**Bench 3D printer for teaching workshops**

**Who needs it**
- Technical colleges and maker clubs print jigs, housings and models too large for desktop printers.
- Students learn from the machine, so its workings and the print should be visible and reachable from the front.

**What it is**
- A large plastic-filament 3D printer with a frame, a flat bed and a two-material print head.

**Goals**
- Build space for each nozzle: at least 400 × 240 × 330 mm. Both nozzles share at least 350 mm of the width.
- Head speed 120 mm/s in both horizontal directions; height changes at 20 mm/s.
- Prints up to 5 kg. With that load spread over it, the bed sags no more than 0.15 mm.
- Nozzles up to 260 °C, for PLA and similar materials that need no heated bed.

**Limits**
- On the bench: at most 950 wide, 750 deep and 900 mm high, with everything that moves or sticks out.
- Two people lift it: under 45 kg.
- Power from an outside 24 V supply; the printer draws at most 150 W.

**Fits with**
- 1.75 mm filament, M6 nozzles, and a computer by USB.

**Use and safety**
- Dusty rooms at 15 to 30 °C, several hours a day in term.
- No oil or grease near prints, and no adjusting of the drives between yearly checks.
- Upkeep with ordinary hand tools.
- The bed stays where it is when power fails.
- One button at the front cuts power to motors and heaters.
- Fingers should be kept from hot and closing parts.

**Volume and maker**
- 40 a year.
- The maker is a small machine builder with its own assembly room. Suppliers offer casting, moulding, welding, machining, sheet metal, plastics printing, cut stock, finishing, circuit boards and catalogue parts.

## Design

**What has to move, and how hard**

The bed with its arms and carriages comes to about 4.6 kg, so the height drive lifts 9.6 kg, or 94 N, with a full print. Across the bench I can move either the bed or the head. A sliding bed would accelerate up to 9.6 kg, and a tall print would shake on it. A bridge with its head is about 3.3 kg and never changes. So the bed only rises and falls, and the head does the rest.

**Screws rather than belts**

Belts would be lighter and faster, but they need tensioning, and 120 mm/s doesn't call for them. A 6.35 mm screw with 12.7 mm lead reaches that speed at 567 rpm. The longest thread, 649 mm, would whirl near 1,400 rpm even on a 5 mm core. A 42 mm stepper giving 0.25 N m at speed, at 41% efficiency, pushes 2π × 0.25 × 0.41 / 0.0127 ≈ 51 N. At 2 m/s² the bridge needs 7 N, which leaves the rest for friction.

All guides are polymer pads on 12 mm aluminium rails, so no slide is greased. Dry slides jam when the drive is offset from the drag by more than about twice the carriage spacing. The bridge's carriages stand 80 mm apart and its rails 660 mm, so one motor at one side would jam it. Each side gets its own motor and screw. The left carriages float 0.5 mm sideways so that the rails needn't be perfectly parallel.

**Lifting a wide bed from both ends**

A single rear tower would hang the bed's centre over 150 mm ahead of its guides. Instead, a tower at each end carries a 14 mm trapezoidal screw midway between two rails 200 mm apart, so the drag of the two rails balances about the screw. With the whole print over one end, one screw carries 23 + 49 = 72 N. Its 56 mm stepper gives 2π × 0.45 × 0.135 / 0.003 = 127 N, and 20 mm/s takes 400 rpm. The bed rests 88 mm inward of the screw. At a friction of 0.2, carriages 45 mm apart would add 2 × 0.2 × 72 × 88 / 45 = 56 N of drag and leave nothing over at full speed. So they stand 90 mm apart, on cheeks with two long feet: that halves the drag to 28 N and leaves 27 N, for 45 mm less build height. The thread's slope is 3 / (π × 12.5) = 0.076, below the friction of a dry polymer nut, so the bed stays up without power. An acetal washer passes the weight to the motor's case.

**A bed that stays flat**

A bare 600 × 300 × 4.76 mm plate on its four levelling screws would sag 0.67 mm under 5 kg (5WL³/384EI, L = 580). Two bonded 20 × 20 × 2 mm tubes raise the second moment from 2,700 to 55,000 mm⁴ and cut that to 0.03 mm lengthwise. Bending across the plate adds some; I estimate 0.07 mm in all. The plate is cast tooling plate, because neither ribs nor levelling take the bow out of rolled plate. A polycarbonate sheet on top holds the first layer.

**A frame without welding**

Welding would need machining afterwards. Slotted aluminium profile comes straight, and its slots hold rails, boxes and cables. Four 40 × 80 posts stand on the bench, joined at the foot by a deck of two 160 × 40 profiles. Two side beams lie between the towers and overhang them, and one rear beam joins them. No beam crosses the front, which keeps the print in reach. The side beams land on four dowels in the posts, which set their height. Screw heads slide in the slots and are tightened through 7 mm key holes.

**The bridge and its overhanging head**

The nozzles hang 67 mm ahead of the bridge beam's centre, so it must resist twist. It is a 20 × 20 × 3 mm steel tube. The 0.9 kg head bends it 9 × 660³ / (48 × 210,000 × 9,500) = 0.027 mm at mid-span; aluminium would bend three times as much. The same section slit open would twist 24 times as far. The tube also carries the X motor's and sensor's cables.

**Two nozzles at one height**

The nozzles stand 56 mm apart, and the idle one must not scrape the print. Each heat sink screws into a common plate by an M8 × 1 stem, so 18 degrees of turn moves its nozzle 0.05 mm, and a thin nut locks it. Each feeder is a 42 mm stepper with an 11 mm knurled wheel directly on its shaft: 0.25 / 0.0055 = 45 N at most. A sprung lever pinches the filament against it.

The fan ducts are nylon and sit beside 260 °C heater blocks. Heater and thermistor therefore lie ahead of the nozzle, and the duct steps back to leave about 7 mm of air. I estimate its wall at up to 82 °C with the fan running. A thermal fuse is glued into a groove in the duct's side, just above the step, and one of the heater's leads runs through it.

**Forty machines a year**

At this number no mould or die pays. Profiles are sawn and drilled in jigs. Flat plates up to 6.35 mm thick are laser-cut, with their threads made in jigs. Thicker plates and brackets are milled. Feeders, ducts, elbows and boxes are printed in nylon powder, which allows pockets and curved air passages without tooling. Motors, guides, screws, bearings, couplings and chains are bought.

**Cables, power and the stop**

Two cable chains serve the bridge and the head; most fixed cables lie in the profile slots. The controller hangs behind the rear beam. Two 40 W heaters leave 70 W of the 150 W for motors and the rest. The latching stop button on the right front post opens a relay that feeds every motor driver and both heaters.

**Putting it together and getting back in**

Deck and posts come first, then Z drives, arms and bed. The top frame is built on the bench and lowered between the posts. Bridge ends, screws, beam and head follow, then chains and controller. Each hot end goes in before its fan duct, because the block swings on a 17.9 mm radius and the duct's spout stands at 12.5 mm. Hex keys, spanners and a cross-head screwdriver fit the fasteners. One awkward job remains: the X motor's lower screws are reached only with the left Y screw drawn out.

**Check against the brief**

- Build space: met. Each nozzle covers 450 × 269 × 332 mm against 400 × 240 × 330, and both share 394 mm of width against 350.
- Speeds: met by calculation; torque at speed to be tested.
- 5 kg print: met by calculation when spread; with the load at one end, lifting it at full speed takes 100 of the motor's 127 N. At a corner the drag grows: with all 5 kg on one corner's levelling screw the lift takes about 72 + 28 + 29 = 129 N, just more than the motor gives. A print stands further in and takes less, but that lift is to be tested. The worst real print must be worked out before release, and stronger Z motors fitted if these fall short. Sag: 0.07 mm estimated, to be tested.
- 260 °C: heaters suit it; duct temperature to be tested. If a fan fails with the heater on, the duct could near 150 °C, so a thermal fuse on each duct breaks its heater's circuit; its setting, above 82 °C, is to be found by test.
- Size: met without the guard, 832 × 669 × 780 mm against 950 × 750 × 900.
- Mass: to be weighed with the guard on; without it the estimate is 38 kg. A guard of 10 kg would make that 48, over the 45 allowed, so guard or frame must get lighter.
- 24 V, 150 W: to be tested; motors and heaters may take 5.9 A, or 142 W, which leaves little for the rest. If the total passes 150 W, the controller must power the heaters in turn.
- Filament, nozzles, USB: met; the filament spools turn on a bought stand beside the bench, which comes with the printer but isn't in the model or its parts list yet.
- View and reach from the front: met, with 700 mm between the front posts and no beam across.
- No grease: met for slides and lead screws, which run dry; the small ball bearings hold a little inside. A year without adjusting: to be tested, since polymer pads wear.
- Dust and daily use: to be tested; the feeders, fans and controller vents are open. From 15 to 30 °C: met for the slides, as steel bridge and aluminium frame differ by 0.11 mm over 660 mm and the left carriages float 0.5 mm.
- Hand tools: met, with the awkward X motor.
- Bed holds without power: met by calculation, to be tested.
- Stop button: met; its relay cuts all seven motor drivers and both heaters.
- Fingers kept from hot and closing parts: missed. The hot ends are open, and the bed's arms stop 13 mm under the side beams. Supervision isn't enough: the machine needs a clear guard with a front door whose switch opens the stop relay, and a cover round each heater block, which is still hot when the door opens; the stop button must stay outside the guard, and the whole printer must stay under 45 kg and, even with the door open, within the size limits. Several things have to be worked out first. Front, back, sides and top in 3 mm polycarbonate would weigh about 10 kg, and under 7 kg is left. The door has 81 mm of depth to open in, and the filament needs a way through the guard. A cover close round a heater block gets hot itself, so it needs a trial. The model below has neither the guard nor the covers yet: both must be in before a printer leaves us.

Other weak spots are mine too. The bed may be uneven by 0.2 mm, as much as a first layer, so large first layers need a trial and, if they fail, more thickness. The front Z rails must be aligned by running the bed along them. The 6 mm head cables bend at 28 mm radius, which is tight at 4.7 diameters: I must find a cable rated for it or use a chain with a larger radius. A hard crash can bend a hot end's thin neck, so a current limit for the motors that spares it has to be worked out.

design.py (build123d, millimetres) builds the pieces and their assembly, and ends with product, the parts list, where each made piece names the folder of its shop programs. Its other words: bodies: what moves as one, the first standing still; joins: how the copies of a body hold; joints: a tree, each at 0 in the pose drawn; holds_by: the pair that keeps a setting, or hand, or load; stops: copies that meet at the end of a range; loops: pins that close a linkage; couples: gears, screws, belts and cables; springs: their two ends; cables: drawn only; order: each copy with the way it comes from, and how far; show: about six seconds of the product at work; carries: the load of its use; yearly: how many are made in a year; spec: the ratings, loads, sizes and flows of such a product; drives: what moves each axis; tools: tool points with their payload. Part 1 of 3:

FILE: design.py
"""Cartesian gantry 3D printer on dry polymer slides and lead screws, with two feeders."""

import math
from collections import defaultdict, namedtuple
from contextlib import contextmanager

from build123d import *


# Stock gauges of sheet and plate
SHEET, THIN_PLATE, PLATE, CHEEK_PLATE, BRACKET_PLATE, THICK_PLATE = 1.9, 3.04, 4.76, 6.35, 9.53, 12.7
TAP_DRILL = {3: 2.5, 4: 3.3, 5: 4.2, 6: 5, 8: 6.8}
COARSE = {3: 0.5, 4: 0.7, 5: 0.8, 6: 1, 8: 1.25}
CLEARANCE = {3: 3.4, 4: 4.5, 5: 5.5}
COUNTERSINK = {3: 6.72, 4: 8.96}  # ISO 10642
LEAD_IN, PRINT_PLAY = 0.3, 0.4

# Slotted profiles, series 8. A slot is half its outline, as (across, depth)
CELL, CELL_R, CORE_D, CORE_TAP, KEY_HOLE, LIP = 40, 4, 6.8, 24, 7, 4.5
SLOT_8 = [(4.1, 0), (4.1, LIP), (10, LIP), (10, 8.4), (6.15, 12.25)]
CORNER_VOID, CORNER_VOID_AT = 5.6, 15
CELL_VOID = [(7.7, 17.6), (7.7, 10.7), (12.6, 5.8)]

# Frame
DECK_L, DECK_CELLS, POST_H, POST_Y = 700, 4, 700, 120
INNER_X = DECK_L / 2
POST_X, BEAM_X, POST_GAP = INNER_X + CELL / 2, INNER_X - CELL / 2, POST_Y - CELL
CORES = (-CELL / 2, CELL / 2)
BEAM_L, BEAM_FRONT, BEAM_Z = 510, -257, 650
BEAM_REAR, BEAM_TOP = BEAM_FRONT + BEAM_L, BEAM_Z + CELL
REAR_FACE = BEAM_REAR + THICK_PLATE
LEDGE_D, LEDGE_L, LEDGE_IN, FITTED_HOLE = 6, 32, 11.5, 8.1  # dowels that the side beams land on, and close holes for M8
LEDGE_Z, SLOT_FLOOR = BEAM_Z - CELL - LEDGE_D / 2, CELL / 2 - SLOT_8[-1][1]

# Miniature profile guides, size 12
RAIL_W, RAIL_H, RAIL_PITCH, RAIL_END, RAIL_SEAT, RAIL_POCKET = 12, 8, 25, 12.5, 4.5, 6
CAR_L, CAR_W, CAR_H, CAR_UNDER, CAR_PLAY, CAR_FLOAT = 34, 27, 13, 3, 0.05, 0.5  # the pads' adjusters take the play out on the rail
CAR_HOLES = [(a, b) for a in (-7.5, 7.5) for b in (-10, 10)]
X_RAIL_L, Y_RAIL_L, Z_RAIL_L = 600, 500, 485
BUFFER_D, BUFFER_H, STOP_NOSE, STOP_TAIL, STOP_W, STOP_H = 5.9, 8, 14, 11, 20, 8
SENSOR_D, SENSOR_L, SENSOR_OFF, SENSOR_GAP = 4, 25, 6.3, 0.2  # set with a feeler; aluminium trips it 0.7 ahead of the stop, steel 2.3

# Stepper motors: NEMA 17 and NEMA 23 faces
Motor = namedtuple("Motor", "side length holes thread pilot pilot_h shaft shaft_l flat flange", defaults=(0,))
AXIS_MOTOR = Motor(42, 48, 31, 3, 22, 2, 5, 20, 2)
FEED_MOTOR = Motor(42, 30, 31, 3, 22, 2, 5, 20, 2)
Z_MOTOR = Motor(56.4, 56, 47.14, 4, 38.1, 1.6, 6.35, 20, 2.5, 5)  # its flange has through holes
SHAFT_PLAY, PILOT_PLAY = 0.03, 0.05

# Z axis and bed
Z_SCREW_X, Z_SCREW_D, Z_SCREW_L, Z_LEAD = 378, 14, 550, 3
Z_PLATE_TOP, Z_EAR_W, Z_EAR_OUT, Z_PLATE_POCKET_D, Z_PLATE_SEAT = 111, 62, 29, 7.5, 7.2
Z_MOTOR_FACE = Z_PLATE_TOP - THICK_PLATE
Z_WASHER_D, Z_WASHER_BORE, Z_WASHER_T = 24, 6.5, 1.5
COLLAR_D, COLLAR_H, COLLAR_EDGE, COLLAR_SCREW_AT = 37.5, 10, 0.5, 5
Z_FLANGE_D, Z_FLANGE_H, Z_NUT_D, Z_NUT_L, Z_NUT_CIRCLE = 48, 12, 28, 35, 38
CLEAT_LEG, CLEAT_DROP, CLEAT_T, CLEAT_W, CLEAT_TAPS, CLEAT_BOLT = 30, 20, 5, 20, (10, 22), 12.5
Z_RAIL_Y, Z_RAIL_FOOT, Z_CARS = 100, 120, (234.5, 324.5)
CHEEK_X = INNER_X - CAR_H
CHEEK_FOOT, CHEEK_H, CHEEK_TOP_W, CHEEK_FOOT_W, CHEEK_RELIEF = 220, 122, 280, 254, 52
ARM_Z, ARM_TIP_X, ARM_TIP_Y, ARM_WAIST_X, TONGUE_W, TONGUE_OUT = CHEEK_FOOT + CHEEK_H, 257, 112, 297, 62, 38
ARM_SCREWS = (-125, -70, -20, 20, 70, 125)
BED_W, BED_D, BED_TOP, LEVEL_X, LEVEL_Y, BED_ROW_PITCH = 600, 300, 380, 290, 132, 40
Spring = namedtuple("Spring", "wire outer coils free fitted")
BED_SPRING = Spring(1, 6.5, 19, 46, BED_TOP - 2 * PLATE - ARM_Z)  # four press with three times the loaded bed's weight
RIB_W, RIB_WALL, RIB_R, RIB_L, RIB_Y = 20, 2, 0.5, 550, 90  # two tubes under the bed keep its sag near 0.1 with 5 kg on it
RIB_Z, RIB_PLUG_CAP, RIB_PLUG_L = BED_TOP - PLATE - RIB_W / 2, 3, 10
FILM_W, FILM_T, LAYER = 560, 0.5, 0.2  # clear build sheet that the first layer sticks to
Z_STOP_Y, Z_STOP_NOSE, Z_STOP_TAIL, Z_KEY_W, Z_KEY_H = 31, 32.75, 8, 8, 0.9  # stops the bed at the nozzles' tips, 2.3 past its home

# Y axis and bridge
SCREW_D, SCREW_LEAD, JOURNAL_D, JOURNAL_L, Y_SCREW_Z = 6.35, 12.7, 5, 8, 730
Coupling = namedtuple("Coupling", "d length screw screw_l slits")
X_COUPLING, Y_COUPLING = Coupling(16, 23, 3, 6, 4), Coupling(25, 31, 4, 10, 6)
COUPLING_HUB, COUPLING_SCREW_AT, COUPLING_RELIEF, COUPLING_SLIT, COUPLING_WEB = 7, 3.5, 6, 0.8, 2
BEARING_BORE, BEARING_RACE, BEARING_D, BEARING_W, BEARING_FLANGE_D, BEARING_FLANGE_T = 4, 6.9, 13, 5, 15, 1  # F624
BEARING_SEAT = BEARING_D - 0.01  # N7
NUT_D, NUT_BOSS, NUT_FLANGE_W, NUT_FLANGE_L, NUT_FLANGE_T, NUT_HOLES, NUT_FLOAT = 10, 8, 12, 26, 4, (-8.5, 8.5), 0.5
Y_THREAD_L, Y_TAIL_L, X_THREAD_L, X_TAIL_L, TAIL_THREAD = 477, 22, 649, 19, 9
Y_RAIL_FRONT, Y_CARS = -251.5, (-34.5, 45.5)
CROWN_R, WINDOW_W, WINDOW_H = 13, 18, 21
SADDLE_Z, SADDLE_W = BEAM_TOP + CAR_H, 36
BRIDGE_CELL, BRIDGE_WALL, BRIDGE_R = 20, 3, 3  # square steel tube, closed against the twist of the overhanging head
BRIDGE_PORT_X, BRIDGE_PORT_D = 280, 12  # the X motor's and X sensor's cables enter and leave the tube here
GROMMET_BORE, GROMMET_D, GROMMET_LIP, BRIDGE_PLUG_L = 9, 14, 1.5, 5  # grommets line the ports, and short plugs close the tube's ends
BRIDGE_FOOT, BRIDGE_L, BRIDGE_Y = SADDLE_Z + THIN_PLATE, 696, 38
BRIDGE_Z, BRIDGE_FRONT, BRIDGE_REAR = BRIDGE_FOOT + BRIDGE_CELL / 2, BRIDGE_Y - BRIDGE_CELL / 2, BRIDGE_Y + BRIDGE_CELL / 2
X_SCREW_Y, X_SCREW_Z, BRACKET_X = -2, 748.5, 346
NUT_LEG_T, NUT_LEG_L, NUT_LEG_TOP, FOOT_SCREW_X, FOOT_SCREW_Y = 8.5, 32, 744, 11.25, (-8, 23.75)
X_CARS = (-214.5, -140.5)
X_RAIL_SCREWED, X_BUFFER_HOLE, X_STOP_HOLE = (4, 9, 14, 19), 23, 0

# Head. Sizes in a feeder count from the middle of its motor's face
HEAD_LEFT, HEAD_RIGHT, HEAD_FOOT, HEAD_TOP, HEAD_FRONT = -231, -120, 682, 731, -46
BACK_FACE = BRIDGE_FRONT - CAR_H - PLATE
BACK_STEP_X, BACK_RIGHT = -161, -123.5
HEAD_PLATE, HEAD_WALL, HEAD_FLOOR, HEAD_BOSSES, HEAD_BOSS_Z = 5, 2.7, 4, (-224, -175.5, -127), 698.5
LUG_X, LUG_H, LUG_FRONT, LUG_SCREWS = -163, 28, 7.5, (-7, 7)
FEEDER_X, FEEDER_Z = (-200, -144), 707
FILAMENT_X, FILAMENT_Y, FILAMENT_BORE, FEEDER_REAR = -6.3, 17, 2, 26.5
WHEEL_D, WHEEL_L, WHEEL_AT, WHEEL_SCREW_AT, WHEEL_KNURL = 11, 13, 7, 3.5, 6
IDLER_X, IDLER_PIN, IDLER_W = -11.4, 3, 4  # 0.9 from the wheel when empty, 2.4 with the lever pressed
LEVER_W, LEVER_FACE, LEVER_BACK, LEVER_NOSE, LEVER_HEEL, LEVER_SWING = 12, -22, -28, -8.2, -27.5, 5.5
SLEEVE_D, SLEEVE_BORE, SLEEVE_L, SLEEVE_EDGE = 5, 3.1, 12.6, 0.2
THUMB_Z, THUMB_D, THUMB_H, THUMB_STEM, THUMB_L, THUMB_THREAD = 31, 10, 4, 3, 24, 10
LEVER_SPRING = Spring(0.7, 5, 6, 13, 11.5)  # pinches the filament with 45 N
INSERT_D, INSERT_L = 4, 4
HOT_THREAD, THREAD_START, FUNNEL_D, LINER_D, LINER_SEAT, LINER_MOUTH = 6, 0.6, 3.5, 4, 4.1, 3.2
THROAT_D, THROAT_TOP, THROAT_FOOT, SOCKET_TOP = 3.9, -5.5, -9.5, -10.7  # the cone under the drive wheel, and the roof over the liner
SINK_D, SINK_CORE, SINK_FIN, SINK_GAP, SINK_GAPS, SINK_TAP, SINK_L, SINK_DROP = 22, 10, 1, 1.5, 8, 9, 45.5, 32
SINK_H, SINK_Z = SINK_FIN + SINK_GAPS * (SINK_FIN + SINK_GAP), HEAD_FOOT - SINK_DROP
STEM_D, STEM_PITCH, STEM_L, STEM_RELIEF, SPIGOT_D = 8, 1, 12, 1.5, 6.6
MOUNT_L, MOUNT_FRONT, MOUNT_REAR, MOUNT_SCREWS = 86, -12, 8, [(x, y) for x in (-38, 0, 38) for y in (-7.5, 3.5)]
MOUNT_X = sum(FEEDER_X) / 2 + FILAMENT_X
BREAK_HOT, BREAK_NECK, BREAK_NECK_D, BREAK_COLD, BREAK_TIP, BREAK_TIP_D = 5, 2, 3.2, 7.5, 4.6, 4.6
LINER_Z = SINK_Z + BREAK_COLD + BREAK_TIP
LINER_L = FEEDER_Z + SOCKET_TOP - LINER_Z
BLOCK_W, BLOCK_FRONT, BLOCK_REAR, BLOCK_H = 16, -16, 5, 11.5
HEATER_D, HEATER_AT, THERMISTOR_D, THERMISTOR_AT, CARTRIDGE_L = 6, (-11.5, 6.5), 3, (-6, 5), 15  # both lie ahead of the nozzle, away from the fan duct
NOZZLE_CONE, NOZZLE_HEX, NOZZLE_THREAD, NOZZLE_RELIEF = 2, 3, 7, 1.5
NOZZLE_AF, NOZZLE_NECK_D, NOZZLE_TIP_D, ORIFICE = 7, 4.6, 1.2, 0.4
BLOCK_Z = SINK_Z - BREAK_NECK - BLOCK_H
NOZZLE_L = NOZZLE_CONE + NOZZLE_HEX + NOZZLE_THREAD
NOZZLE_Z = BLOCK_Z + BLOCK_H - BREAK_HOT - NOZZLE_L
FAN_W, FAN_T, FAN_HOLES, FAN_BORE, DUCT_REAR, DUCT_EAR_X, DUCT_EAR_Y, PILOT_HOLE = 30, 10, 24, 27, 17, 18, 13, 2.3
FAN_Z, DUCT_WALL, SPOUT_W = FAN_W / 2 - SINK_DROP, 1.2, 14
HOT_GAP, DUCT_STEP_R = 7, 4  # the nylon duct steps back this far over the heater block
FUSE_D, FUSE_L, FUSE_X, FUSE_Y, FUSE_Z = 4, 11, 16, 4.5, -23  # thermal fuse in the duct's side, just above the step
SPOUT = [(11.6, -31), (16, -31), (16, -32.2), (18, -32.2), (19.5, -34), (19.5, -45.2), (12.5, -49.2), (12.5, -34), (11.6, -32)]
SPOUT_WAY = [(12.6, -26), (17, -26), (17, -33), (18.5, -34.5), (18.5, -44.6), (12, -48.3), (12, -43), (13.5, -42), (13.5, -33.8), (12.6, -31.8)]

# Cable chains
LINK_PITCH, LINK_H, LINK_W, LINK_INSIDE, LINK_EAR, LINK_PIN, LINK_GAP, CHAIN_R = 20, 20, 38, 30, 1.9, 5, 0.3, 28
LINK_PIN_L, LINK_SKIN, TIE_SPAN = 3.1, 0.7, 26
TRAY_TOP = POST_H + 2 + SHEET
CHAIN_LOW = TRAY_TOP + 0.1 + LINK_H / 2
CHAIN_HIGH = CHAIN_LOW + 2 * CHAIN_R
ELBOW_FOOT, ELBOW_WALL, ELBOW_R, ELBOW_TAB = CHAIN_HIGH - LINK_H / 2, 2.5, 28, 5
X_CHAIN_Y, X_CHAIN_START, X_CHAIN_END, X_LINKS, STRAIGHT_LINKS = 71.5, -6, -209, 20, 10
Y_CHAIN_X, Y_CHAIN_START, Y_CHAIN_END, Y_LINKS, Y_ELBOW_L = 374, 80, -74, 17, 96
ANCHOR_L, ANCHOR_FLOOR, ANCHOR_HOLES = 80, 3, [(20, -4), (60, -4)]
X_ELBOW_SCREWS, Y_ELBOW_SCREWS = [(-193, 750), (-181, 750)], [(-17, 753), (-17, 742)]
X_TRAY_L, X_TRAY_W, X_TRAY_H, X_TRAY_SCREWS = 596, 43, 21, (-280, -90, 100, 290)
Y_TRAY_L, Y_TRAY_W, Y_TRAY_EDGE, Y_TAB_W, Y_TAB_H, Y_TAB_Y, Y_TAB_SCREW_Z = 320, 34, 4.8, 30, 22, (-140, 140), 688

# Controller behind the rear beam, stop button on the right front post, and each feeder's board on the head
BOX_L, BOX_W, BOX_H, BOX_WALL, BOX_R, BOX_X, BOX_Z = 320, 80, 39, 2.5, 4, 170, 638
BOX_BOLTS = [(-130, -8), (125, -8)]
LID_SCREWS = [(x, y) for x in (-155, 155) for y in (-35, 35)] + [(94, -35), (94, 35)]
BOARD_L, BOARD_W, BOARD_T, BOARD_X, BOARD_Z = 234, 68, 1.6, -29, 8.5
BOARD_HOLES = [(x, y) for x in (-113, 113) for y in (-30, 30)] + [(-40, -8), (48, -8)]
USB_X, INLET_AT, SWITCH_AT, BOX_FAN_AT = 68, (138, -25), (112, -25), (-45, 10)
SOCKETS = {"head 1": (-110, 14), "head 2": (-110, -14), "X motor": (-101, 21), "Y motor right": (-101, 0), "Z motor right": (-101, -26),
           "X sensor": (-92, 8), "Y sensor right": (-92, 28.5), "Z sensor right": (-92, -8),
           "Y motor left": (110, 10), "Z motor left": (110, -5), "Y sensor left": (101, 2.5), "Z sensor left": (96, -13.5), "stop button": (102, 24)}
TERMINALS = {"supply": (102, -25), "fan": (87.3, 14)}
CABLE_D = {"head": 6, "motor": 4, "sensor": 2, "stop": 3}
STOP_BOX_L, STOP_BOX_W, STOP_BOX_H, STOP_BOX_X, STOP_BOX_Z, STOP_LID_T, BUTTON_HOLE = 56, 46, 29, 377, 645, 3, 16.3
STOP_BOX_BOLTS = [(x, STOP_BOX_X - POST_X) for x in (-13, 13)]
STOP_LID_SCREWS = [(x, y) for x in (-23, 23) for y in (-18, 18)]
HEAD_BOARD_L, HEAD_BOARD_W, HEAD_BOARD_Z, SPACER_H = 36, 70, 695, 4
HEAD_BOARD_HOLES = [(x, y) for x in (-14, 14) for y in (-5, 21)]
# The trunk's socket faces forward; the four others hang below the head and face the rear, where fingers reach them
HEAD_SOCKETS = {"trunk": (0, 29), "thermistor": (-10, -20), "motor": (9, -20), "fan": (-9, -30), "heater": (5, -30)}
HEAD_BOARD_X = dict(zip(FEEDER_X, (-200, -151)))

X, Y, Z = Vector(1, 0, 0), Vector(0, 1, 0), Vector(0, 0, 1)
ORIGIN, SIDES = (0, 0, 0), {"left": -1, "right": 1}
STANDING = (Align.CENTER, Align.CENTER, Align.MIN)
CUT = Mode.SUBTRACT


# Features

Bore = namedtuple("Bore", "at along d depth tap tap_depth sink reamed pitch", defaults=(0, 0, 0, False, 0))


def tapped(at, along, size, depth):
    return Bore(at, along, TAP_DRILL[size], depth + size / 2, size, depth)


def clear(at, along, size, depth, sunk=False):
    return Bore(at, along, CLEARANCE[size], depth, sink=COUNTERSINK[size] if sunk else 0)


def square(pitch):
    return [(a * pitch / 2, b * pitch / 2) for a in (-1, 1) for b in (-1, 1)]


def rail_hole(k):
    return RAIL_END + k * RAIL_PITCH


def both_ways(half):
    """An outline from its half on the +x side."""
    return half + [(-p[0], *p[1:]) for p in reversed(half) if p[0]]


def outline(corners, plane=Plane.XY):
    """A sketch through corners (x, y) or (x, y, radius)."""
    with BuildSketch(plane, mode=Mode.PRIVATE) as sketch:
        Polygon(*[p[:2] for p in corners], align=None)
        for radius in sorted({p[2] for p in corners if len(p) > 2}):
            spots = [p[:2] for p in corners if p[2:] == (radius,)]
            fillet([v for v in sketch.vertices() if any(math.dist((v.X, v.Y), p) < 1e-4 for p in spots)], radius)
    return sketch.sketch


def upright(y):
    return Plane.XZ.offset(-y)


def block(x, y, z, mode=Mode.ADD):
    with Locations((sum(x) / 2, sum(y) / 2, sum(z) / 2)):
        Box(*(abs(b - a) for a, b in (x, y, z)), mode=mode)


def rod(d, start, along, length, mode=Mode.ADD):
    with Locations(Plane(start, z_dir=along)):
        Cylinder(d / 2, length, align=STANDING, mode=mode)


def drill(holes):
    for hole in holes:
        r, mouth = hole.d / 2, hole.sink / 2
        wall = [(mouth, 0), (r, mouth - r)] if mouth else [(r, 0)]
        if hole.tap:
            wall = [(hole.tap / 2, 0), (hole.tap / 2, hole.tap_depth), (r, hole.tap_depth)]
        frame = Plane(hole.at, z_dir=hole.along)
        section = outline([(0, 0), *wall, (r, hole.depth), (0, hole.depth + 0.6 * r)], Plane(hole.at, frame.x_dir, -frame.y_dir))
        revolve(section, Axis(hole.at, hole.along), mode=CUT)


def ring(bore, d, length, edge=LEAD_IN):
    """The half section of a sleeve with broken edges."""
    a, b = bore / 2, d / 2
    return outline([(a, edge), (a + edge, 0), (b - edge, 0), (b, edge), (b, length - edge), (b - edge, length), (a + edge, length), (a, length - edge)], Plane.XZ)


# Frame

def slotted_section(cells):
    """A row of cells along x, each with its core hole and a slot in every free side."""
    middles, w, h = [(k - (cells - 1) / 2) * CELL for k in range(cells)], cells * CELL / 2, CELL / 2
    groove = [(-a, depth) for a, depth in SLOT_8] + SLOT_8[::-1]
    half = [(-w, -h, CELL_R), *[(m + a, depth - h, 0.5) for m in middles for a, depth in groove], (w, -h, CELL_R), *[(w - depth, a, 0.5) for a, depth in groove]]
    rim = outline(half + [(-x, -y, r) for x, y, r in half])
    void = outline(both_ways([(x, y, 1) for x, y in CELL_VOID] + [(x, -y, 1) for x, y in CELL_VOID[::-1]]))
    with BuildSketch(mode=Mode.PRIVATE) as section:
        add(rim)
        with GridLocations(CELL, 0, cells, 1):
            Circle(CORE_D / 2, mode=CUT)
        with GridLocations(CELL, 0, cells - 1, 1):
            add(void, mode=CUT)
        with GridLocations(2 * (middles[-1] + CORNER_VOID_AT), 2 * CORNER_VOID_AT, 2, 2):
            RectangleRounded(CORNER_VOID, CORNER_VOID, 1.8, mode=CUT)
    return section.sketch


POST_HOLES = [Bore((x, -CELL / 2, z), Y, KEY_HOLE, CELL) for x in CORES for z in (CELL / 2, *(BEAM_Z + c for c in CORES))]  # key holes
LEDGE_HOLES = [Bore((x, SLOT_FLOOR, LEDGE_Z), -Y, LEDGE_D, LEDGE_IN + 1, sink=LEDGE_D + 2 * LEAD_IN, reamed=True) for x in CORES]
DECK_HOLES = [tapped((POST_Y + c - DECK_CELLS * CELL / 2, 0, z), way, 8, CORE_TAP) for c in CORES for z, way in ((0, Z), (DECK_L, -Z))]
SIDE_BEAM_HOLES = [tapped((c, 0, z), way, 8, CORE_TAP) for c in CORES for z, way in ((0, Z), (BEAM_L, -Z))]
REAR_BEAM_HOLES = [Bore((x, -CELL / 2, z), Y, KEY_HOLE, CELL) for x in CORES for z in (CELL / 2, DECK_L - CELL / 2)]  # key holes
BRIDGE_SCREWS = [side * BEAM_X + b for side in (-1, 1) for _, b in CAR_HOLES[:2]]
BRIDGE_RAIL_SCREWS = [rail_hole(k) - X_RAIL_L / 2 for k in (X_STOP_HOLE, *X_RAIL_SCREWED, X_BUFFER_HOLE)]
BRIDGE_HOLES = [*[clear((0, -BRIDGE_CELL / 2, BRIDGE_L / 2 + x), Y, 3, BRIDGE_WALL) for x in BRIDGE_SCREWS],
                *[Bore((0, BRIDGE_CELL / 2, BRIDGE_L / 2 + x), -Y, RAIL_POCKET, BRIDGE_WALL) for x in BRIDGE_SCREWS],  # the screws drop in through these
                *[Bore((0, BRIDGE_CELL / 2, BRIDGE_L / 2 + side * BRIDGE_PORT_X), -Y, BRIDGE_PORT_D, BRIDGE_WALL, sink=BRIDGE_PORT_D + 2 * LEAD_IN) for side in (-1, 1)],
                *[tapped((-BRIDGE_CELL / 2, 0, BRIDGE_L / 2 + x), X, 3, BRIDGE_WALL + 1) for x in BRIDGE_RAIL_SCREWS],
                *[tapped((BRIDGE_CELL / 2, 0, BRIDGE_L / 2 + x), -X, 3, BRIDGE_WALL + 1) for x in X_TRAY_SCREWS]]


def make_post():
    with BuildPart() as post:
        extrude(slotted_section(2), POST_H, Z)
        drill(POST_HOLES + LEDGE_HOLES)
    return post.part


def make_deck_profile():
    with BuildPart() as deck:
        extrude(slotted_section(DECK_CELLS), DECK_L, Z)
        drill(DECK_HOLES)
    return deck.part


def make_side_beam():
    with BuildPart() as beam:
        extrude(slotted_section(2), BEAM_L, Z)
        drill(SIDE_BEAM_HOLES)
    return beam.part


def make_rear_beam():
    with BuildPart() as beam:
        extrude(slotted_section(2), DECK_L, Z)
        drill(REAR_BEAM_HOLES)
    return beam.part


def make_bridge_beam():
    with BuildPart() as beam:
        with BuildSketch():
            RectangleRounded(BRIDGE_CELL, BRIDGE_CELL, BRIDGE_R)
            Rectangle(BRIDGE_CELL - 2 * BRIDGE_WALL, BRIDGE_CELL - 2 * BRIDGE_WALL, mode=CUT)
        extrude(amount=BRIDGE_L)
        drill(BRIDGE_HOLES)
    return beam.part


# Z axis and bed

CLEAT_HOLES = [*[tapped((x, 0, 0), Y, 4, CLEAT_T + 1.5) for x in CLEAT_TAPS], clear((0, CLEAT_BOLT, 0), X, 5, CLEAT_T)]
Z_PLATE_BOLTS = [(POST_X - Z_SCREW_X, side * (POST_GAP - y)) for side in (-1, 1) for y in CLEAT_TAPS]
Z_PLATE_HOLES = [clear((x, y, THICK_PLATE), -Z, 4, THICK_PLATE) for x, y in Z_PLATE_BOLTS]
Z_PLATE_TAPS = [tapped((x, y, THICK_PLATE), -Z, 4, THICK_PLATE + 1.5) for x, y in square(Z_MOTOR.holes)]  # NEMA 23 face
Z_PLATE_KEY_HOLE = Bore((Z_EAR_OUT, 0, Z_MOTOR.pilot_h + Z_WASHER_T + COLLAR_SCREW_AT), -X, 4.5, 11)  # reaches the collar's set screw


def make_cleat():
    """Carries the Z motor plate on a post"""
    with BuildPart() as cleat:
        extrude(outline([(0, 0), (CLEAT_LEG, 0), (CLEAT_LEG, CLEAT_T), (CLEAT_T, CLEAT_T), (CLEAT_T, CLEAT_DROP), (0, CLEAT_DROP)]), CLEAT_W / 2, both=True)
        drill(CLEAT_HOLES)
    return cleat.part


def make_z_motor_plate():
    inner, outer, end = INNER_X - Z_SCREW_X - 1, INNER_X + CELL - Z_SCREW_X, POST_GAP - 0.2
    half = [(inner, -end, 1), (outer, -end, 1), (outer, -Z_EAR_W / 2, 5), (Z_EAR_OUT, -Z_EAR_W / 2, 4)]
    with BuildPart() as plate:
        extrude(outline(half + [(x, -y, r) for x, y, r in half[::-1]]), THICK_PLATE, Z)
        rod(Z_MOTOR.pilot, ORIGIN, Z, THICK_PLATE, CUT)  # NEMA 23 pilot
        chamfer(plate.faces().sort_by(Axis.Z)[0].inner_wires()[0].edges(), LEAD_IN)
        drill([*Z_PLATE_HOLES, *Z_PLATE_TAPS, Z_PLATE_KEY_HOLE])
        for hole in Z_PLATE_HOLES:
            rod(Z_PLATE_POCKET_D, hole.at, -Z, THICK_PLATE - Z_PLATE_SEAT, CUT)
    return plate.part


COLLAR_HOLES = [tapped((COLLAR_D / 2, 0, COLLAR_SCREW_AT), -X, 4, 14)]


def make_z_collar():
    with BuildPart() as collar:
        revolve(ring(Z_SCREW_D, COLLAR_D, COLLAR_H, COLLAR_EDGE))
        drill(COLLAR_HOLES)
    return collar.part


def make_z_thrust_washer():
    """Carries the bed's weight from the collar to the motor's face"""
    return tube(Z_WASHER_BORE, Z_WASHER_D, Z_WASHER_T)


CHEEK_CAR_HOLES = [clear((side * Z_RAIL_Y + b, z + a - CHEEK_FOOT, 0), Z, 3, CHEEK_PLATE, True) for side in (-1, 1) for z in Z_CARS for a, b in CAR_HOLES]
CHEEK_HOLES = [*CHEEK_CAR_HOLES, *[clear((x, CHEEK_RELIEF + 18, 0), Z, 3, CHEEK_PLATE) for x in CORES],
               *[tapped((y, CHEEK_H, CHEEK_PLATE / 2), -Y, 3, 8.5) for y in ARM_SCREWS]]


def make_bed_cheek():
    with BuildPart() as cheek:
        extrude(outline(both_ways([(50, CHEEK_RELIEF, 40), (85, 0, 10), (CHEEK_FOOT_W / 2, 0, 10), (CHEEK_TOP_W / 2, CHEEK_H)])), CHEEK_PLATE, Z)
        drill(CHEEK_HOLES)
    return cheek.part


Z_NUT_SCREWS = square(Z_NUT_CIRCLE * math.cos(math.radians(45)))
ARM_SCREW_HOLES = [clear((CHEEK_X - CHEEK_PLATE / 2 - Z_SCREW_X, y, PLATE), -Z, 3, PLATE, True) for y in ARM_SCREWS]
Z_TARGET = clear((INNER_X + STOP_H / 2 - Z_SCREW_X, Z_STOP_Y - SENSOR_OFF, PLATE), -Z, 4, PLATE, True)  # a steel screw's head trips the home sensor
ARM_HOLES = [*ARM_SCREW_HOLES, Z_TARGET, *[clear((x, y, PLATE), -Z, 4, PLATE) for x, y in Z_NUT_SCREWS],
             *[tapped((LEVEL_X - Z_SCREW_X, side * LEVEL_Y, PLATE), -Z, 4, PLATE + 1.5) for side in (-1, 1)]]


def make_bed_arm():
    spine, tip, end = CHEEK_X + 2.5 - Z_SCREW_X, ARM_TIP_X - Z_SCREW_X, CHEEK_TOP_W / 2
    half = [(tip, -ARM_TIP_Y, 25), (tip, -end, 3), (spine, -end, 2), (spine, -TONGUE_W / 2, 4), (TONGUE_OUT, -TONGUE_W / 2, 3)]
    with BuildPart() as arm:
        extrude(outline([(ARM_WAIST_X - Z_SCREW_X, 0, 100), *half, *[(x, -y, r) for x, y, r in half[::-1]]]), PLATE, Z)
        rod(Z_NUT_D + 0.4, ORIGIN, Z, PLATE, CUT)
        drill(ARM_HOLES)
    return arm.part


LEVEL_SPOTS = [(a * LEVEL_X, b * LEVEL_Y) for a in (-1, 1) for b in (-1, 1)]
BED_HOLES = [*[clear((x, y, PLATE), -Z, 4, PLATE, True) for x, y in LEVEL_SPOTS], *[clear((LEVEL_X + 2, k * BED_ROW_PITCH, PLATE), -Z, 3, PLATE) for k in range(-2, 3)]]


def make_bed_plate():
    """Its ribs are bonded on while it lies face down on a surface table."""
    with BuildPart() as bed:
        with BuildSketch():
            RectangleRounded(BED_W, BED_D, 2)
        extrude(amount=PLATE)
        drill(BED_HOLES)
    return bed.part


def make_bed_rib():
    with BuildPart() as rib:
        with BuildSketch():
            RectangleRounded(RIB_W, RIB_W, RIB_R)
            Rectangle(RIB_W - 2 * RIB_WALL, RIB_W - 2 * RIB_WALL, mode=CUT)
        extrude(amount=RIB_L)
    return rib.part


def stop_block(nose, tail):
    extrude(outline([(-tail, -STOP_W / 2, 2), (nose, -STOP_W / 2, 1), (nose, STOP_W / 2, 1), (-tail, STOP_W / 2, 2)]), STOP_H, Z)


Z_STOP_BOLT = clear((0, 0, STOP_H + Z_KEY_H), -Z, 5, STOP_H + Z_KEY_H)
Z_SENSOR_SEAT = Bore((Z_STOP_NOSE, SENSOR_OFF, STOP_H / 2), -X, SENSOR_D + 0.2, Z_STOP_NOSE + Z_STOP_TAIL)


def make_z_stop():
    """Upper stop of the bed, keyed in the side beam's slot, with the home sensor just behind its face"""
    with BuildPart() as stop:
        stop_block(Z_STOP_NOSE, Z_STOP_TAIL)
        block((-Z_KEY_W / 2, Z_KEY_W / 2), (-STOP_W / 2, STOP_W / 2), (STOP_H, STOP_H + Z_KEY_H))
        drill([Z_STOP_BOLT, Z_SENSOR_SEAT])
    return stop.part


def make_rail_stop():
    """End stop that straddles a rail, with the home sensor just behind its face."""
    with BuildPart() as stop:
        stop_block(STOP_NOSE, STOP_TAIL)
        rod(SENSOR_D + PRINT_PLAY, (-STOP_TAIL, SENSOR_OFF, STOP_H / 2), X, STOP_TAIL + STOP_NOSE, CUT)
        for side in (-1, 1):
            block((2 - STOP_TAIL, STOP_NOSE - 1), (side * (RAIL_W + PRINT_PLAY) / 2, side * STOP_W / 2), (-4, 0))
        drill([clear((0, 0, STOP_H), -Z, 3, STOP_H)])
        rod(RAIL_POCKET, (0, 0, RAIL_SEAT), Z, STOP_H, CUT)
    return stop.part


def make_rail_buffer():
    """Stands in a rail's screw pocket and ends the travel"""
    with BuildPart() as buffer:
        revolve(ring(SLEEVE_BORE, BUFFER_D, BUFFER_H, SLEEVE_EDGE))
    return buffer.part


# Y axis and bridge

Y_SCREW_UP = Y_SCREW_Z - BEAM_Z
Y_PLATE_HOLES = [*[clear((x, Y_SCREW_UP + y, PLATE), -Z, 3, PLATE) for x, y in square(AXIS_MOTOR.holes)],
                 *[Bore((0, c, PLATE), -Z, FITTED_HOLE, PLATE, sink=FITTED_HOLE + 2 * LEAD_IN) for c in CORES]]


def make_y_motor_plate():
    with BuildPart() as plate:
        extrude(outline(both_ways([(4, 2.5 - CELL, 2), (4, -CELL), (CELL / 2 + 0.5, -CELL, 2), (CELL / 2 + 0.5, Y_SCREW_UP + CELL / 2 + 0.5, 3)])), PLATE, Z)
        rod(AXIS_MOTOR.pilot + 0.25, (0, Y_SCREW_UP, 0), Z, PLATE, CUT)  # NEMA 17 pilot
        drill(Y_PLATE_HOLES)
    return plate.part


Y_BRACKET_BOLTS = [Bore((0, c, THICK_PLATE), -Z, FITTED_HOLE, THICK_PLATE, sink=FITTED_HOLE + 2 * LEAD_IN) for c in CORES]
Y_BRACKET_SEAT = Bore((0, Y_SCREW_UP, THICK_PLATE), -Z, BEARING_SEAT, THICK_PLATE, sink=BEARING_D + 2 * LEAD_IN, reamed=True)


def make_y_bearing_bracket():
    rise = Y_SCREW_Z - BEAM_TOP
    lean = math.atan2(CELL / 2, rise) - math.asin(CROWN_R / math.hypot(CELL / 2, rise))
    with BuildPart() as bracket:
        extrude(outline(both_ways([(CELL / 2, -CELL, 2), (CELL / 2, CELL), (CROWN_R * math.cos(lean), Y_SCREW_UP + CROWN_R * math.sin(lean))])), THICK_PLATE, Z)
        rod(2 * CROWN_R, (0, Y_SCREW_UP, 0), Z, THICK_PLATE)
        extrude(outline(both_ways([(WINDOW_W / 2, CELL, 3.5), (WINDOW_W / 2, CELL + WINDOW_H, 3.5)])), THICK_PLATE, Z, mode=CUT)
        drill([*Y_BRACKET_BOLTS, Y_BRACKET_SEAT])
    return bracket.part


SADDLE_HOLES = [*[clear((b, y + a, THIN_PLATE), -Z, 3, THIN_PLATE, y == Y_CARS[0]) for y in Y_CARS for a, b in CAR_HOLES],
                *[clear((side * FOOT_SCREW_X, y, 0), Z, 3, THIN_PLATE, True) for side in (-1, 1) for y in FOOT_SCREW_Y]]


def make_saddle():
    with BuildPart() as saddle:
        extrude(outline(both_ways([(SADDLE_W / 2, Y_CARS[0] - CAR_L / 2 + 0.5, 2), (SADDLE_W / 2, Y_CARS[1] + CAR_L / 2 - 0.5, 2)])), THIN_PLATE, Z)
        drill(SADDLE_HOLES)
    return saddle.part


# A bridge bracket counts from the X screw's axis on its outer face: z inward, y up, x to the rear (hand 1) or front (hand -1)
BRACKET_FOOT, BRACKET_REAR, BRACKET_SEAT = BRIDGE_FOOT - X_SCREW_Z, BRIDGE_FRONT - X_SCREW_Y, 6.2


def bracket_jig_holes(hand):
    face, up, across = hand * (BRACKET_REAR - NUT_LEG_T), Y_SCREW_Z - X_SCREW_Z, BRACKET_X - BEAM_X
    feet = [(FOOT_SCREW_Y[0], -FOOT_SCREW_X), (FOOT_SCREW_Y[1], -FOOT_SCREW_X), (FOOT_SCREW_Y[1], FOOT_SCREW_X)]
    return [Bore((face, up, across), X * hand, NUT_D, NUT_LEG_T, sink=NUT_D + 2 * LEAD_IN),
            *[tapped((face, up + h, across), X * hand, 3, NUT_LEG_T + 1) for h in NUT_HOLES],
            *[tapped((hand * (y - X_SCREW_Y), BRACKET_FOOT, across + x), Y, 3, 8) for y, x in feet]]


def bracket_body(hand, top):
    front, rear, leg, shoulder = -AXIS_MOTOR.side / 2, BRACKET_REAR, BRACKET_REAR - NUT_LEG_T, NUT_LEG_TOP - X_SCREW_Z
    corners = [(front, BRACKET_FOOT), (rear, BRACKET_FOOT), (rear, shoulder), (-front, top, 4), (front, top, 4)]
    extrude(outline([(hand * p[0], *p[1:]) for p in corners]), BRACKET_PLATE, Z)
    block((hand * leg, hand * rear), (BRACKET_FOOT, shoulder), (0, NUT_LEG_L))
    drill(bracket_jig_holes(hand))


X_MOTOR_HOLES = [clear((x, y, BRACKET_PLATE), -Z, 3, BRACKET_PLATE) for x, y in square(AXIS_MOTOR.holes)]
X_BEARING_SEAT = Bore((0, 0, BRACKET_PLATE), -Z, BEARING_SEAT, BRACKET_PLATE, sink=BEARING_D + 2 * LEAD_IN, reamed=True)
Y_ELBOW_TAPS = [tapped((X_SCREW_Y - y, z - X_SCREW_Z, BRACKET_PLATE), -Z, 3, BRACKET_PLATE + 1) for y, z in Y_ELBOW_SCREWS]


def make_x_motor_bracket():
    with BuildPart() as bracket:
        bracket_body(1, AXIS_MOTOR.side / 2)
        drill([Bore(ORIGIN, Z, AXIS_MOTOR.pilot, BRACKET_PLATE, sink=AXIS_MOTOR.pilot + 2 * LEAD_IN), *X_MOTOR_HOLES])  # NEMA 17 face
        for hole in X_MOTOR_HOLES:
            rod(RAIL_POCKET, hole.at, -Z, BRACKET_PLATE - BRACKET_SEAT, CUT)
    return bracket.part


def make_x_bearing_bracket():
    with BuildPart() as bracket:
        bracket_body(-1, ELBOW_FOOT - X_SCREW_Z)
        drill([X_BEARING_SEAT, *Y_ELBOW_TAPS])
    return bracket.part


# Head

# The carriage plate counts from its lower left corner, with z = 0 on the carriages
BACK_CAR_SCREWS = [(x + a, BRIDGE_Z + b) for x in X_CARS for a, b in CAR_HOLES]
BACK_REAR_SCREWS = [(x, HEAD_BOSS_Z) for x in HEAD_BOSSES]
BACK_LUG_SCREWS = [(LUG_X - BRACKET_PLATE / 2, X_SCREW_Z + z) for z in LUG_SCREWS]
BACK_BOARD_SCREWS = [(middle + x, HEAD_BOARD_Z + z) for middle in HEAD_BOARD_X.values() for x, z in HEAD_BOARD_HOLES]
BACK_HOLES = [*[clear((x - HEAD_LEFT, z - HEAD_FOOT, PLATE), -Z, 3, PLATE) for x, z in BACK_CAR_SCREWS + BACK_REAR_SCREWS + BACK_LUG_SCREWS],
              *[tapped((x - HEAD_LEFT, z - HEAD_FOOT, PLATE), -Z, 3, PLATE + 1) for x, z in BACK_BOARD_SCREWS + X_ELBOW_SCREWS]]


def make_carriage_plate():
    right, step, low, high = BACK_RIGHT - HEAD_LEFT, BACK_STEP_X - HEAD_LEFT, HEAD_TOP + 1 - HEAD_FOOT, ELBOW_FOOT - HEAD_FOOT
    with BuildPart() as plate:
        extrude(outline([(0, 0, 1), (right, 0, 1), (right, low, 2), (step, low, 3), (step, high, 1), (0, high, 1)]), PLATE, Z)
        drill(BACK_HOLES)
    return plate.part


LUG_REAR = BACK_FACE - X_SCREW_Y
LUG_FACE_HOLES = [Bore((0, 0, BRACKET_PLATE), -Z, NUT_D, BRACKET_PLATE, sink=NUT_D + 2 * LEAD_IN), *[tapped((0, h, BRACKET_PLATE), -Z, 3, BRACKET_PLATE + 1) for h in NUT_HOLES]]
LUG_EDGE_HOLES = [tapped((LUG_REAR, h, BRACKET_PLATE / 2), -X, 3, 6.5) for h in LUG_SCREWS]


def make_nut_lug():
    """Carries the X nut ahead of the carriage plate"""
    with BuildPart() as lug:
        extrude(outline([(-LUG_FRONT, -LUG_H / 2, 5), (LUG_REAR, -LUG_H / 2), (LUG_REAR, LUG_H / 2), (-LUG_FRONT, LUG_H / 2, 5)]), BRACKET_PLATE, Z)
        drill(LUG_FACE_HOLES + LUG_EDGE_HOLES)
    return lug.part


def insert_seat(at, along, depth):
    rod(INSERT_D, at, along, INSERT_L, CUT)
    rod(CLEARANCE[3], at, along, depth, CUT)


def make_head_body():
    left, right, rear = HEAD_LEFT - FEEDER_X[0], HEAD_RIGHT - FEEDER_X[0], BACK_FACE - HEAD_FRONT
    foot, top = HEAD_FOOT - FEEDER_Z, HEAD_TOP - FEEDER_Z
    with BuildPart() as head:
        block((left, right), (0, rear), (foot, top))
        fillet(head.edges().filter_by(Axis.Z).group_by(Axis.Y)[0], 2)
        block((left + HEAD_WALL, right - HEAD_WALL), (HEAD_PLATE, rear), (foot + HEAD_FLOOR, top), CUT)
        extrude(outline([(HEAD_PLATE, top), (HEAD_PLATE, 0, 8), (46, 0, 20), (46, top)], Plane.YZ.offset(left)), right - left, X, mode=CUT)
        # Eye for a cable tie
        extrude(outline([(4, top), (46, top), (38, top + 7.5, 4), (14, top + 7.5, 4)], upright(0)), HEAD_PLATE, Y)
        block((17, 35), (0, HEAD_PLATE), (top + 1, top + 4), CUT)
        # Two bosses stand on the floor; the right one hangs on the wall, above the way of a motor screw
        boss_z = HEAD_BOSS_Z - FEEDER_Z
        for boss, low in zip(HEAD_BOSSES, (foot, foot, boss_z - 4)):
            x = boss - FEEDER_X[0]
            extrude(outline([(rear - 14, low), (rear, low), (rear, boss_z + 4.5), (rear - 10, boss_z + 4.5)], Plane.YZ.offset(x)), 4.5, both=True)
            insert_seat((x, rear, boss_z), -Y, 14)
        for x in (feeder - FEEDER_X[0] for feeder in FEEDER_X):
            drill([Bore((x, 0, 0), Y, FEED_MOTOR.pilot + 0.3, HEAD_PLATE, sink=FEED_MOTOR.pilot + 1.3)])  # NEMA 17 face
            drill([clear((x + a, 0, b), Y, 3, HEAD_PLATE) for a, b in square(FEED_MOTOR.holes)])
            drill([Bore((x + FILAMENT_X, FILAMENT_Y, foot), Z, STEM_D + PRINT_PLAY, HEAD_FLOOR, sink=STEM_D + 1.2)])
            drill([clear((x + FILAMENT_X + side * DUCT_EAR_X, FILAMENT_Y + DUCT_EAR_Y, foot), Z, 3, HEAD_FLOOR) for side in (-1, 1)])
        drill([clear((MOUNT_X - FEEDER_X[0] + x, FILAMENT_Y + y, foot + HEAD_FLOOR), -Z, 3, HEAD_FLOOR, True) for x, y in MOUNT_SCREWS])
        # Notches that the head boards hang through
        with Locations(*[(x - FEEDER_X[0], rear, foot) for x in HEAD_BOARD_X.values()]):
            Box(HEAD_BOARD_L + 1, 2 * (SPACER_H + BOARD_T + 1), HEAD_FLOOR, align=STANDING, mode=CUT)
    return head.part


MOUNT_THREADS = [Bore((x + FILAMENT_X - MOUNT_X, 0, 0), Z, STEM_D - STEM_PITCH, PLATE + 4, STEM_D, PLATE + 2, pitch=STEM_PITCH) for x in FEEDER_X]
MOUNT_HOLES = [*MOUNT_THREADS, *[tapped((x, y, 0), Z, 3, PLATE + 1) for x, y in MOUNT_SCREWS]]


def make_hot_end_plate():
    """Both heat sinks screw into it until their nozzles are level, 0.05 to 18 degrees, and thin nuts lock them against it"""
    with BuildPart() as plate:
        extrude(outline(both_ways([(MOUNT_L / 2, MOUNT_FRONT, 2), (MOUNT_L / 2, MOUNT_REAR, 2)])), PLATE, Z)
        drill(MOUNT_HOLES)
    return plate.part


PIVOT = -FEED_MOTOR.holes / 2


def make_feeder_body():
    half, edge = FEED_MOTOR.side / 2, FEED_MOTOR.side / 2 - PRINT_PLAY
    with BuildPart() as feeder:
        extrude(outline([(LEVER_FACE, -edge), (edge, -edge), (edge, 20, 3), (12, 24.5, 10), (-1, 36, 6), (LEVER_FACE, 36)], upright(HEAD_PLATE)), FEEDER_REAR - HEAD_PLATE, Y)
        rod(8, (FILAMENT_X, FILAMENT_Y, 34), Z, 6)
        extrude(outline([(-23, -half), (-11, -half), (-11, -9), (-8.2, -5.5), (-6.3, -3.5), (-4, -3.5), (-4, 3.5), (-6.3, 3.5), (-8.2, 5.5), (-12.5, 9), (-23, 12.5)],
                        upright(FILAMENT_Y - SLEEVE_L / 2)), SLEEVE_L, Y, mode=CUT)
        rod(WHEEL_D + 1, ORIGIN, Y, FEEDER_REAR, CUT)
        drill([clear((a, 0, b), Y, 3, FEEDER_REAR) for a, b in square(FEED_MOTOR.holes)])
        drill([Bore((FILAMENT_X, FILAMENT_Y, 40), -Z, FILAMENT_BORE + PRINT_PLAY, 55, sink=5)])
        rod(THROAT_D, (FILAMENT_X, FILAMENT_Y, 0), -Z, -THROAT_TOP, CUT)
        with Locations((FILAMENT_X, FILAMENT_Y, THROAT_FOOT)):
            Cone((FILAMENT_BORE + PRINT_PLAY) / 2, THROAT_D / 2, THROAT_TOP - THROAT_FOOT, align=STANDING, mode=CUT)
        rod(SPIGOT_D + PRINT_PLAY, (FILAMENT_X, FILAMENT_Y, -half), Z, half + SOCKET_TOP, CUT)
        insert_seat((LEVER_FACE, FILAMENT_Y, THUMB_Z), X, 10)
    return feeder.part


def make_idler_lever():
    swing = math.radians(LEVER_SWING)
    heel_z = PIVOT + ((PIVOT - LEVER_HEEL) * math.sin(swing) - FEED_MOTOR.side / 2 - PIVOT) / math.cos(swing)
    with BuildPart() as lever:
        extrude(outline([(LEVER_HEEL, heel_z), (-11.5, -20, 3.5), (-11.5, -8), (LEVER_NOSE, -3, 2), (LEVER_NOSE, 3, 2), (-13, 8, 3), (LEVER_FACE, 11), (LEVER_FACE, 42, 10),
                         (-24, 55, 1.5), (LEVER_BACK, 55, 1.5), (LEVER_BACK, 10, 6), (-24, 2, 6), (-24, -11, 4), (LEVER_HEEL, -15, 2)],
                        upright(FILAMENT_Y - LEVER_W / 2)), LEVER_W, Y)
        rod(11.5, (IDLER_X, FILAMENT_Y - 2.5, 0), Y, 5, CUT)
        block((IDLER_X, 0), (FILAMENT_Y - 2.5, FILAMENT_Y + 2.5), (-5.5, 5.5), CUT)
        for side in (-1, 1):
            rod(5.2, (IDLER_X, FILAMENT_Y + side * (IDLER_W + PRINT_PLAY) / 2, 0), Y * side, 1)  # bears on the inner ring of the 623 bearing
        rod(IDLER_PIN + 0.3, (IDLER_X, 0, 0), Y, FEEDER_REAR, CUT)  # the pin is captive between the feeder's walls
        rod(SLEEVE_D + PRINT_PLAY, (PIVOT, 0, PIVOT), Y, FEEDER_REAR, CUT)
        with BuildSketch(Plane.YZ.offset(LEVER_BACK)):
            with Locations((FILAMENT_Y, THUMB_Z + 0.5)):
                SlotOverall(4.6, CLEARANCE[3], rotation=90)
        extrude(amount=LEVER_FACE - LEVER_BACK, mode=CUT)
    return lever.part


def make_pivot_sleeve():
    """The lever swings on it, round one of the motor's screws"""
    with BuildPart() as sleeve:
        revolve(ring(SLEEVE_BORE, SLEEVE_D, SLEEVE_L, SLEEVE_EDGE))
    return sleeve.part


WHEEL_HOLES = [tapped((WHEEL_D / 2, 0, WHEEL_SCREW_AT), -X, 3, WHEEL_D / 2 - 1.2)]


def make_drive_wheel():
    """Knurled where the filament runs"""
    with BuildPart() as wheel:
        revolve(ring(FEED_MOTOR.shaft, WHEEL_D, WHEEL_L))
        drill(WHEEL_HOLES)
    return wheel.part


def make_thumb_screw():
    r, stem = THUMB_D / 2, THUMB_STEM / 2
    with BuildPart() as screw:
        revolve(outline([(0, -THUMB_L), (stem - LEAD_IN, -THUMB_L), (stem, LEAD_IN - THUMB_L), (stem, 0), (r - LEAD_IN, 0), (r, LEAD_IN),
                         (r, THUMB_H - LEAD_IN), (r - LEAD_IN, THUMB_H), (0, THUMB_H)], Plane.XZ))
    return screw.part


def make_lever_spring():
    return tube(LEVER_SPRING.outer - 2 * LEVER_SPRING.wire, LEVER_SPRING.outer, LEVER_SPRING.fitted)


def make_bed_spring():
    return tube(BED_SPRING.outer - 2 * BED_SPRING.wire, BED_SPRING.outer, BED_SPRING.fitted)


SINK_GROOVES = [SINK_FIN + k * (SINK_FIN + SINK_GAP) for k in range(SINK_GAPS)]
SINK_THREAD = tapped(ORIGIN, Z, HOT_THREAD, SINK_TAP)

def make_heat_sink():
    """Fins, an M8 x 1 stem for the hot end plate, and a spigot that leads the liner into the feeder"""
    r, spigot, start, end = STEM_D / 2, SPIGOT_D / 2, SINK_H + STEM_RELIEF, SINK_H + STEM_L
    with BuildPart() as sink:
        revolve(outline([(0, 0), (SINK_D / 2, 0), (SINK_D / 2, SINK_H), (spigot, SINK_H), (spigot, start), (r, start), (r, end - r + spigot), (spigot, end),
                         (spigot, SINK_L - LEAD_IN), (spigot - LEAD_IN, SINK_L), (0, SINK_L)], Plane.XZ))
        for z in SINK_GROOVES:
            revolve(outline([(SINK_CORE / 2, z), (SINK_D, z), (SINK_D, z + SINK_GAP), (SINK_CORE / 2, z + SINK_GAP)], Plane.XZ), mode=CUT)
        drill([SINK_THREAD, Bore((0, 0, SINK_L), -Z, LINER_SEAT, SINK_L, sink=LINER_SEAT + 2 * LEAD_IN)])
    return sink.part


BREAK_L = BREAK_HOT + BREAK_NECK + BREAK_COLD + BREAK_TIP


def make_heat_break():
    """M6 at both ends, with a thin neck between. Its tip is tightened onto the cone in the sink, and the nozzle onto its foot"""
    cold, r, neck, tip = BREAK_HOT + BREAK_NECK, HOT_THREAD / 2, BREAK_NECK_D / 2, BREAK_TIP_D / 2
    with BuildPart() as throat:
        revolve(outline([(0, 0), (r - THREAD_START, 0), (r, THREAD_START), (r, BREAK_HOT), (neck, BREAK_HOT), (neck, cold), (r, cold), (r, cold + BREAK_COLD - r + tip),
                         (tip, cold + BREAK_COLD), (tip, BREAK_L), (0, BREAK_L)], Plane.XZ))
        drill([Bore((0, 0, BREAK_L), -Z, FILAMENT_BORE, BREAK_L, sink=FUNNEL_D)])
    return throat.part


BLOCK_POCKETS = [Bore((BLOCK_W / 2, y, z), -X, d, BLOCK_W, sink=d + 2 * LEAD_IN, reamed=True) for d, (y, z) in ((HEATER_D, HEATER_AT), (THERMISTOR_D, THERMISTOR_AT))]
BLOCK_TAPS = [tapped(ORIGIN, Z, HOT_THREAD, BLOCK_H + 2), *[Bore((0, y, 0), Z, TAP_DRILL[3], z + 0.6, 3, z + 0.2) for y, z in (HEATER_AT, THERMISTOR_AT)]]


def make_heater_block():
    with BuildPart() as heater:
        extrude(outline([(BLOCK_FRONT, 0, 0.5), (BLOCK_REAR, 0, 0.5), (BLOCK_REAR, BLOCK_H, 0.5), (BLOCK_FRONT, BLOCK_H, 0.5)], Plane.YZ), BLOCK_W / 2, both=True)
        drill(BLOCK_POCKETS + BLOCK_TAPS)
    return heater.part


def make_fan_duct():
    """Counts from the filament's axis under the head's floor. A spout leads a fifth of the air past the heater block onto the print"""
    baffle, fins = MOUNT_REAR + 1, SINK_H - SINK_DROP
    lip, roof = SPOUT[0][0], HOT_GAP - BREAK_NECK - SINK_DROP
    with BuildPart() as duct:
        block((-FAN_W / 2, FAN_W / 2), (3, DUCT_REAR), (-SINK_DROP, 0))
        extrude(outline(both_ways([(DUCT_EAR_X + 3.5, 0), (DUCT_EAR_X + 3.5, -10, 2), (FAN_W / 2, -10)]), upright(2 * DUCT_EAR_Y - DUCT_REAR)), 2 * (DUCT_REAR - DUCT_EAR_Y), Y)
        extrude(outline(SPOUT, Plane.YZ), SPOUT_W / 2 + DUCT_WALL, both=True)
        rod(FAN_BORE, (0, 0, FAN_Z), Y, DUCT_REAR, CUT)
        extrude(outline(SPOUT_WAY, Plane.YZ), SPOUT_W / 2, both=True, mode=CUT)
        # Room for the hot end plate and the lock nut's spanner, and the wall that keeps the air on the fins
        block((-FAN_W / 2, FAN_W / 2), (0, baffle), (fins, 0), CUT)
        block((-FAN_W / 2, FAN_W / 2), (baffle, baffle + DUCT_WALL), (fins + 0.5, 0))
        rod(SINK_D + 1, (0, 0, fins), -Z, SINK_H, CUT)
        # Step that keeps the cheeks away from the heater block
        extrude(outline([(0, -SINK_DROP), (lip, -SINK_DROP), (lip, roof, DUCT_STEP_R), (0, roof)], Plane.YZ), FAN_W / 2, both=True, mode=CUT)
        rod(FUSE_D + PRINT_PLAY, (FUSE_X, 0, FUSE_Z), Y, DUCT_REAR, CUT)  # groove for the thermal fuse
        for side in (-1, 1):
            rod(PILOT_HOLE, (side * DUCT_EAR_X, DUCT_EAR_Y, 0), -Z, 10, CUT)
        for a, b in square(FAN_HOLES):  # 30 mm fan
            rod(PILOT_HOLE, (a, DUCT_REAR, FAN_Z + b), -Y, 8, CUT)
    return duct.part


def circuit_board(length, width, holes):
    with BuildPart() as board:
        with BuildSketch():
            Rectangle(length, width)
            with Locations(*holes):
                Circle(1.6, mode=CUT)
        extrude(amount=BOARD_T)
    return board.part


def make_head_board():
    return circuit_board(HEAD_BOARD_L, HEAD_BOARD_W, HEAD_BOARD_HOLES)


# Cable chains. A link runs along x from its pins to its eyes, with z toward the inside of the bend

EAR_ROOT = LINK_H / 2 + LINK_GAP


def pin_ears(length):
    for side in (-1, 1):
        inner = side * LINK_INSIDE / 2
        rod(LINK_H - 2 * LINK_GAP, (0, inner, 0), Y * side, LINK_EAR)
        block((0, length), (inner, inner + side * LINK_EAR), (LINK_GAP - LINK_H / 2, LINK_H / 2 - LINK_GAP))
        rod(LINK_PIN - PRINT_PLAY, (0, inner, 0), Y * side, LINK_PIN_L)
        block((EAR_ROOT, length), (inner, side * LINK_W / 2), (-LINK_H / 2, LINK_H / 2))


def eye_ears(start, eye):
    for side in (-1, 1):
        outer = side * LINK_W / 2
        rod(LINK_H, (eye, outer, 0), -Y * side, LINK_EAR)
        block((start, eye), (outer, outer - side * LINK_EAR), (-LINK_H / 2, LINK_H / 2))
        rod(LINK_PIN, (eye, outer - side * LINK_SKIN, 0), -Y * side, LINK_EAR - LINK_SKIN, CUT)


def make_chain_link():
    with BuildPart() as link:
        for side in (-1, 1):
            block((7.5, LINK_PITCH - 7.5), (side * LINK_INSIDE / 2, side * LINK_W / 2), (-LINK_H / 2, 0))
        eye_ears(LINK_PITCH / 2, LINK_PITCH)
        rod(LINK_H + LINK_GAP, (0, -LINK_W / 2, 0), Y, LINK_W, CUT)
        for side in (-1, 1):
            inner = side * LINK_INSIDE / 2
            rod(LINK_H - 2 * LINK_GAP, (0, inner, 0), Y * side, LINK_EAR)
            block((0, LINK_PITCH / 2), (inner, inner + side * LINK_EAR), (-LINK_H / 2, LINK_H / 2))
            rod(LINK_PIN - 0.2, (0, inner, 0), Y * side, LINK_PIN_L)
        rod(LINK_H + LINK_GAP, (LINK_PITCH, LINK_EAR - LINK_W / 2, 0), Y, LINK_W - 2 * LINK_EAR, CUT)
        block((0.2, LINK_PITCH / 2), (-LINK_INSIDE / 2, LINK_INSIDE / 2), (-LINK_H / 2, 1.5 - LINK_H / 2))
        block((0.2, LINK_PITCH - 0.2), (0.2 - LINK_INSIDE / 2, LINK_INSIDE / 2 - 0.2), (-LINK_H / 2, 1.5 - LINK_H / 2))
        block((3, LINK_PITCH / 2 - 1), (-LINK_INSIDE / 2, LINK_INSIDE / 2), (LINK_H / 2 - 2, LINK_H / 2))
    return link.part


def make_chain_anchor():
    foot = TRAY_TOP - CHAIN_LOW
    with BuildPart() as anchor:
        block((EAR_ROOT, ANCHOR_L - EAR_ROOT), (-LINK_W / 2, LINK_W / 2), (foot, LINK_H / 2))
        block((0, ANCHOR_L), (-LINK_INSIDE / 2, LINK_INSIDE / 2), (foot + ANCHOR_FLOOR, LINK_H / 2 - 2), CUT)
        with Locations((ANCHOR_L / 2, 0, LINK_H / 2)), GridLocations(0, TIE_SPAN, 1, 2):
            Box(5, 2, 6, mode=CUT)  # for the cable tie that relieves the cables
        pin_ears(EAR_ROOT + ELBOW_WALL)
        eye_ears(ANCHOR_L - EAR_ROOT, ANCHOR_L)
        for x, y in ANCHOR_HOLES:
            rod(8, (x, y, 0), Z, LINK_H, CUT)
            drill([clear((x, y, foot + ANCHOR_FLOOR), -Z, 3, ANCHOR_FLOOR, True)])
    return anchor.part


ELBOW_OUT = EAR_ROOT + LINK_W
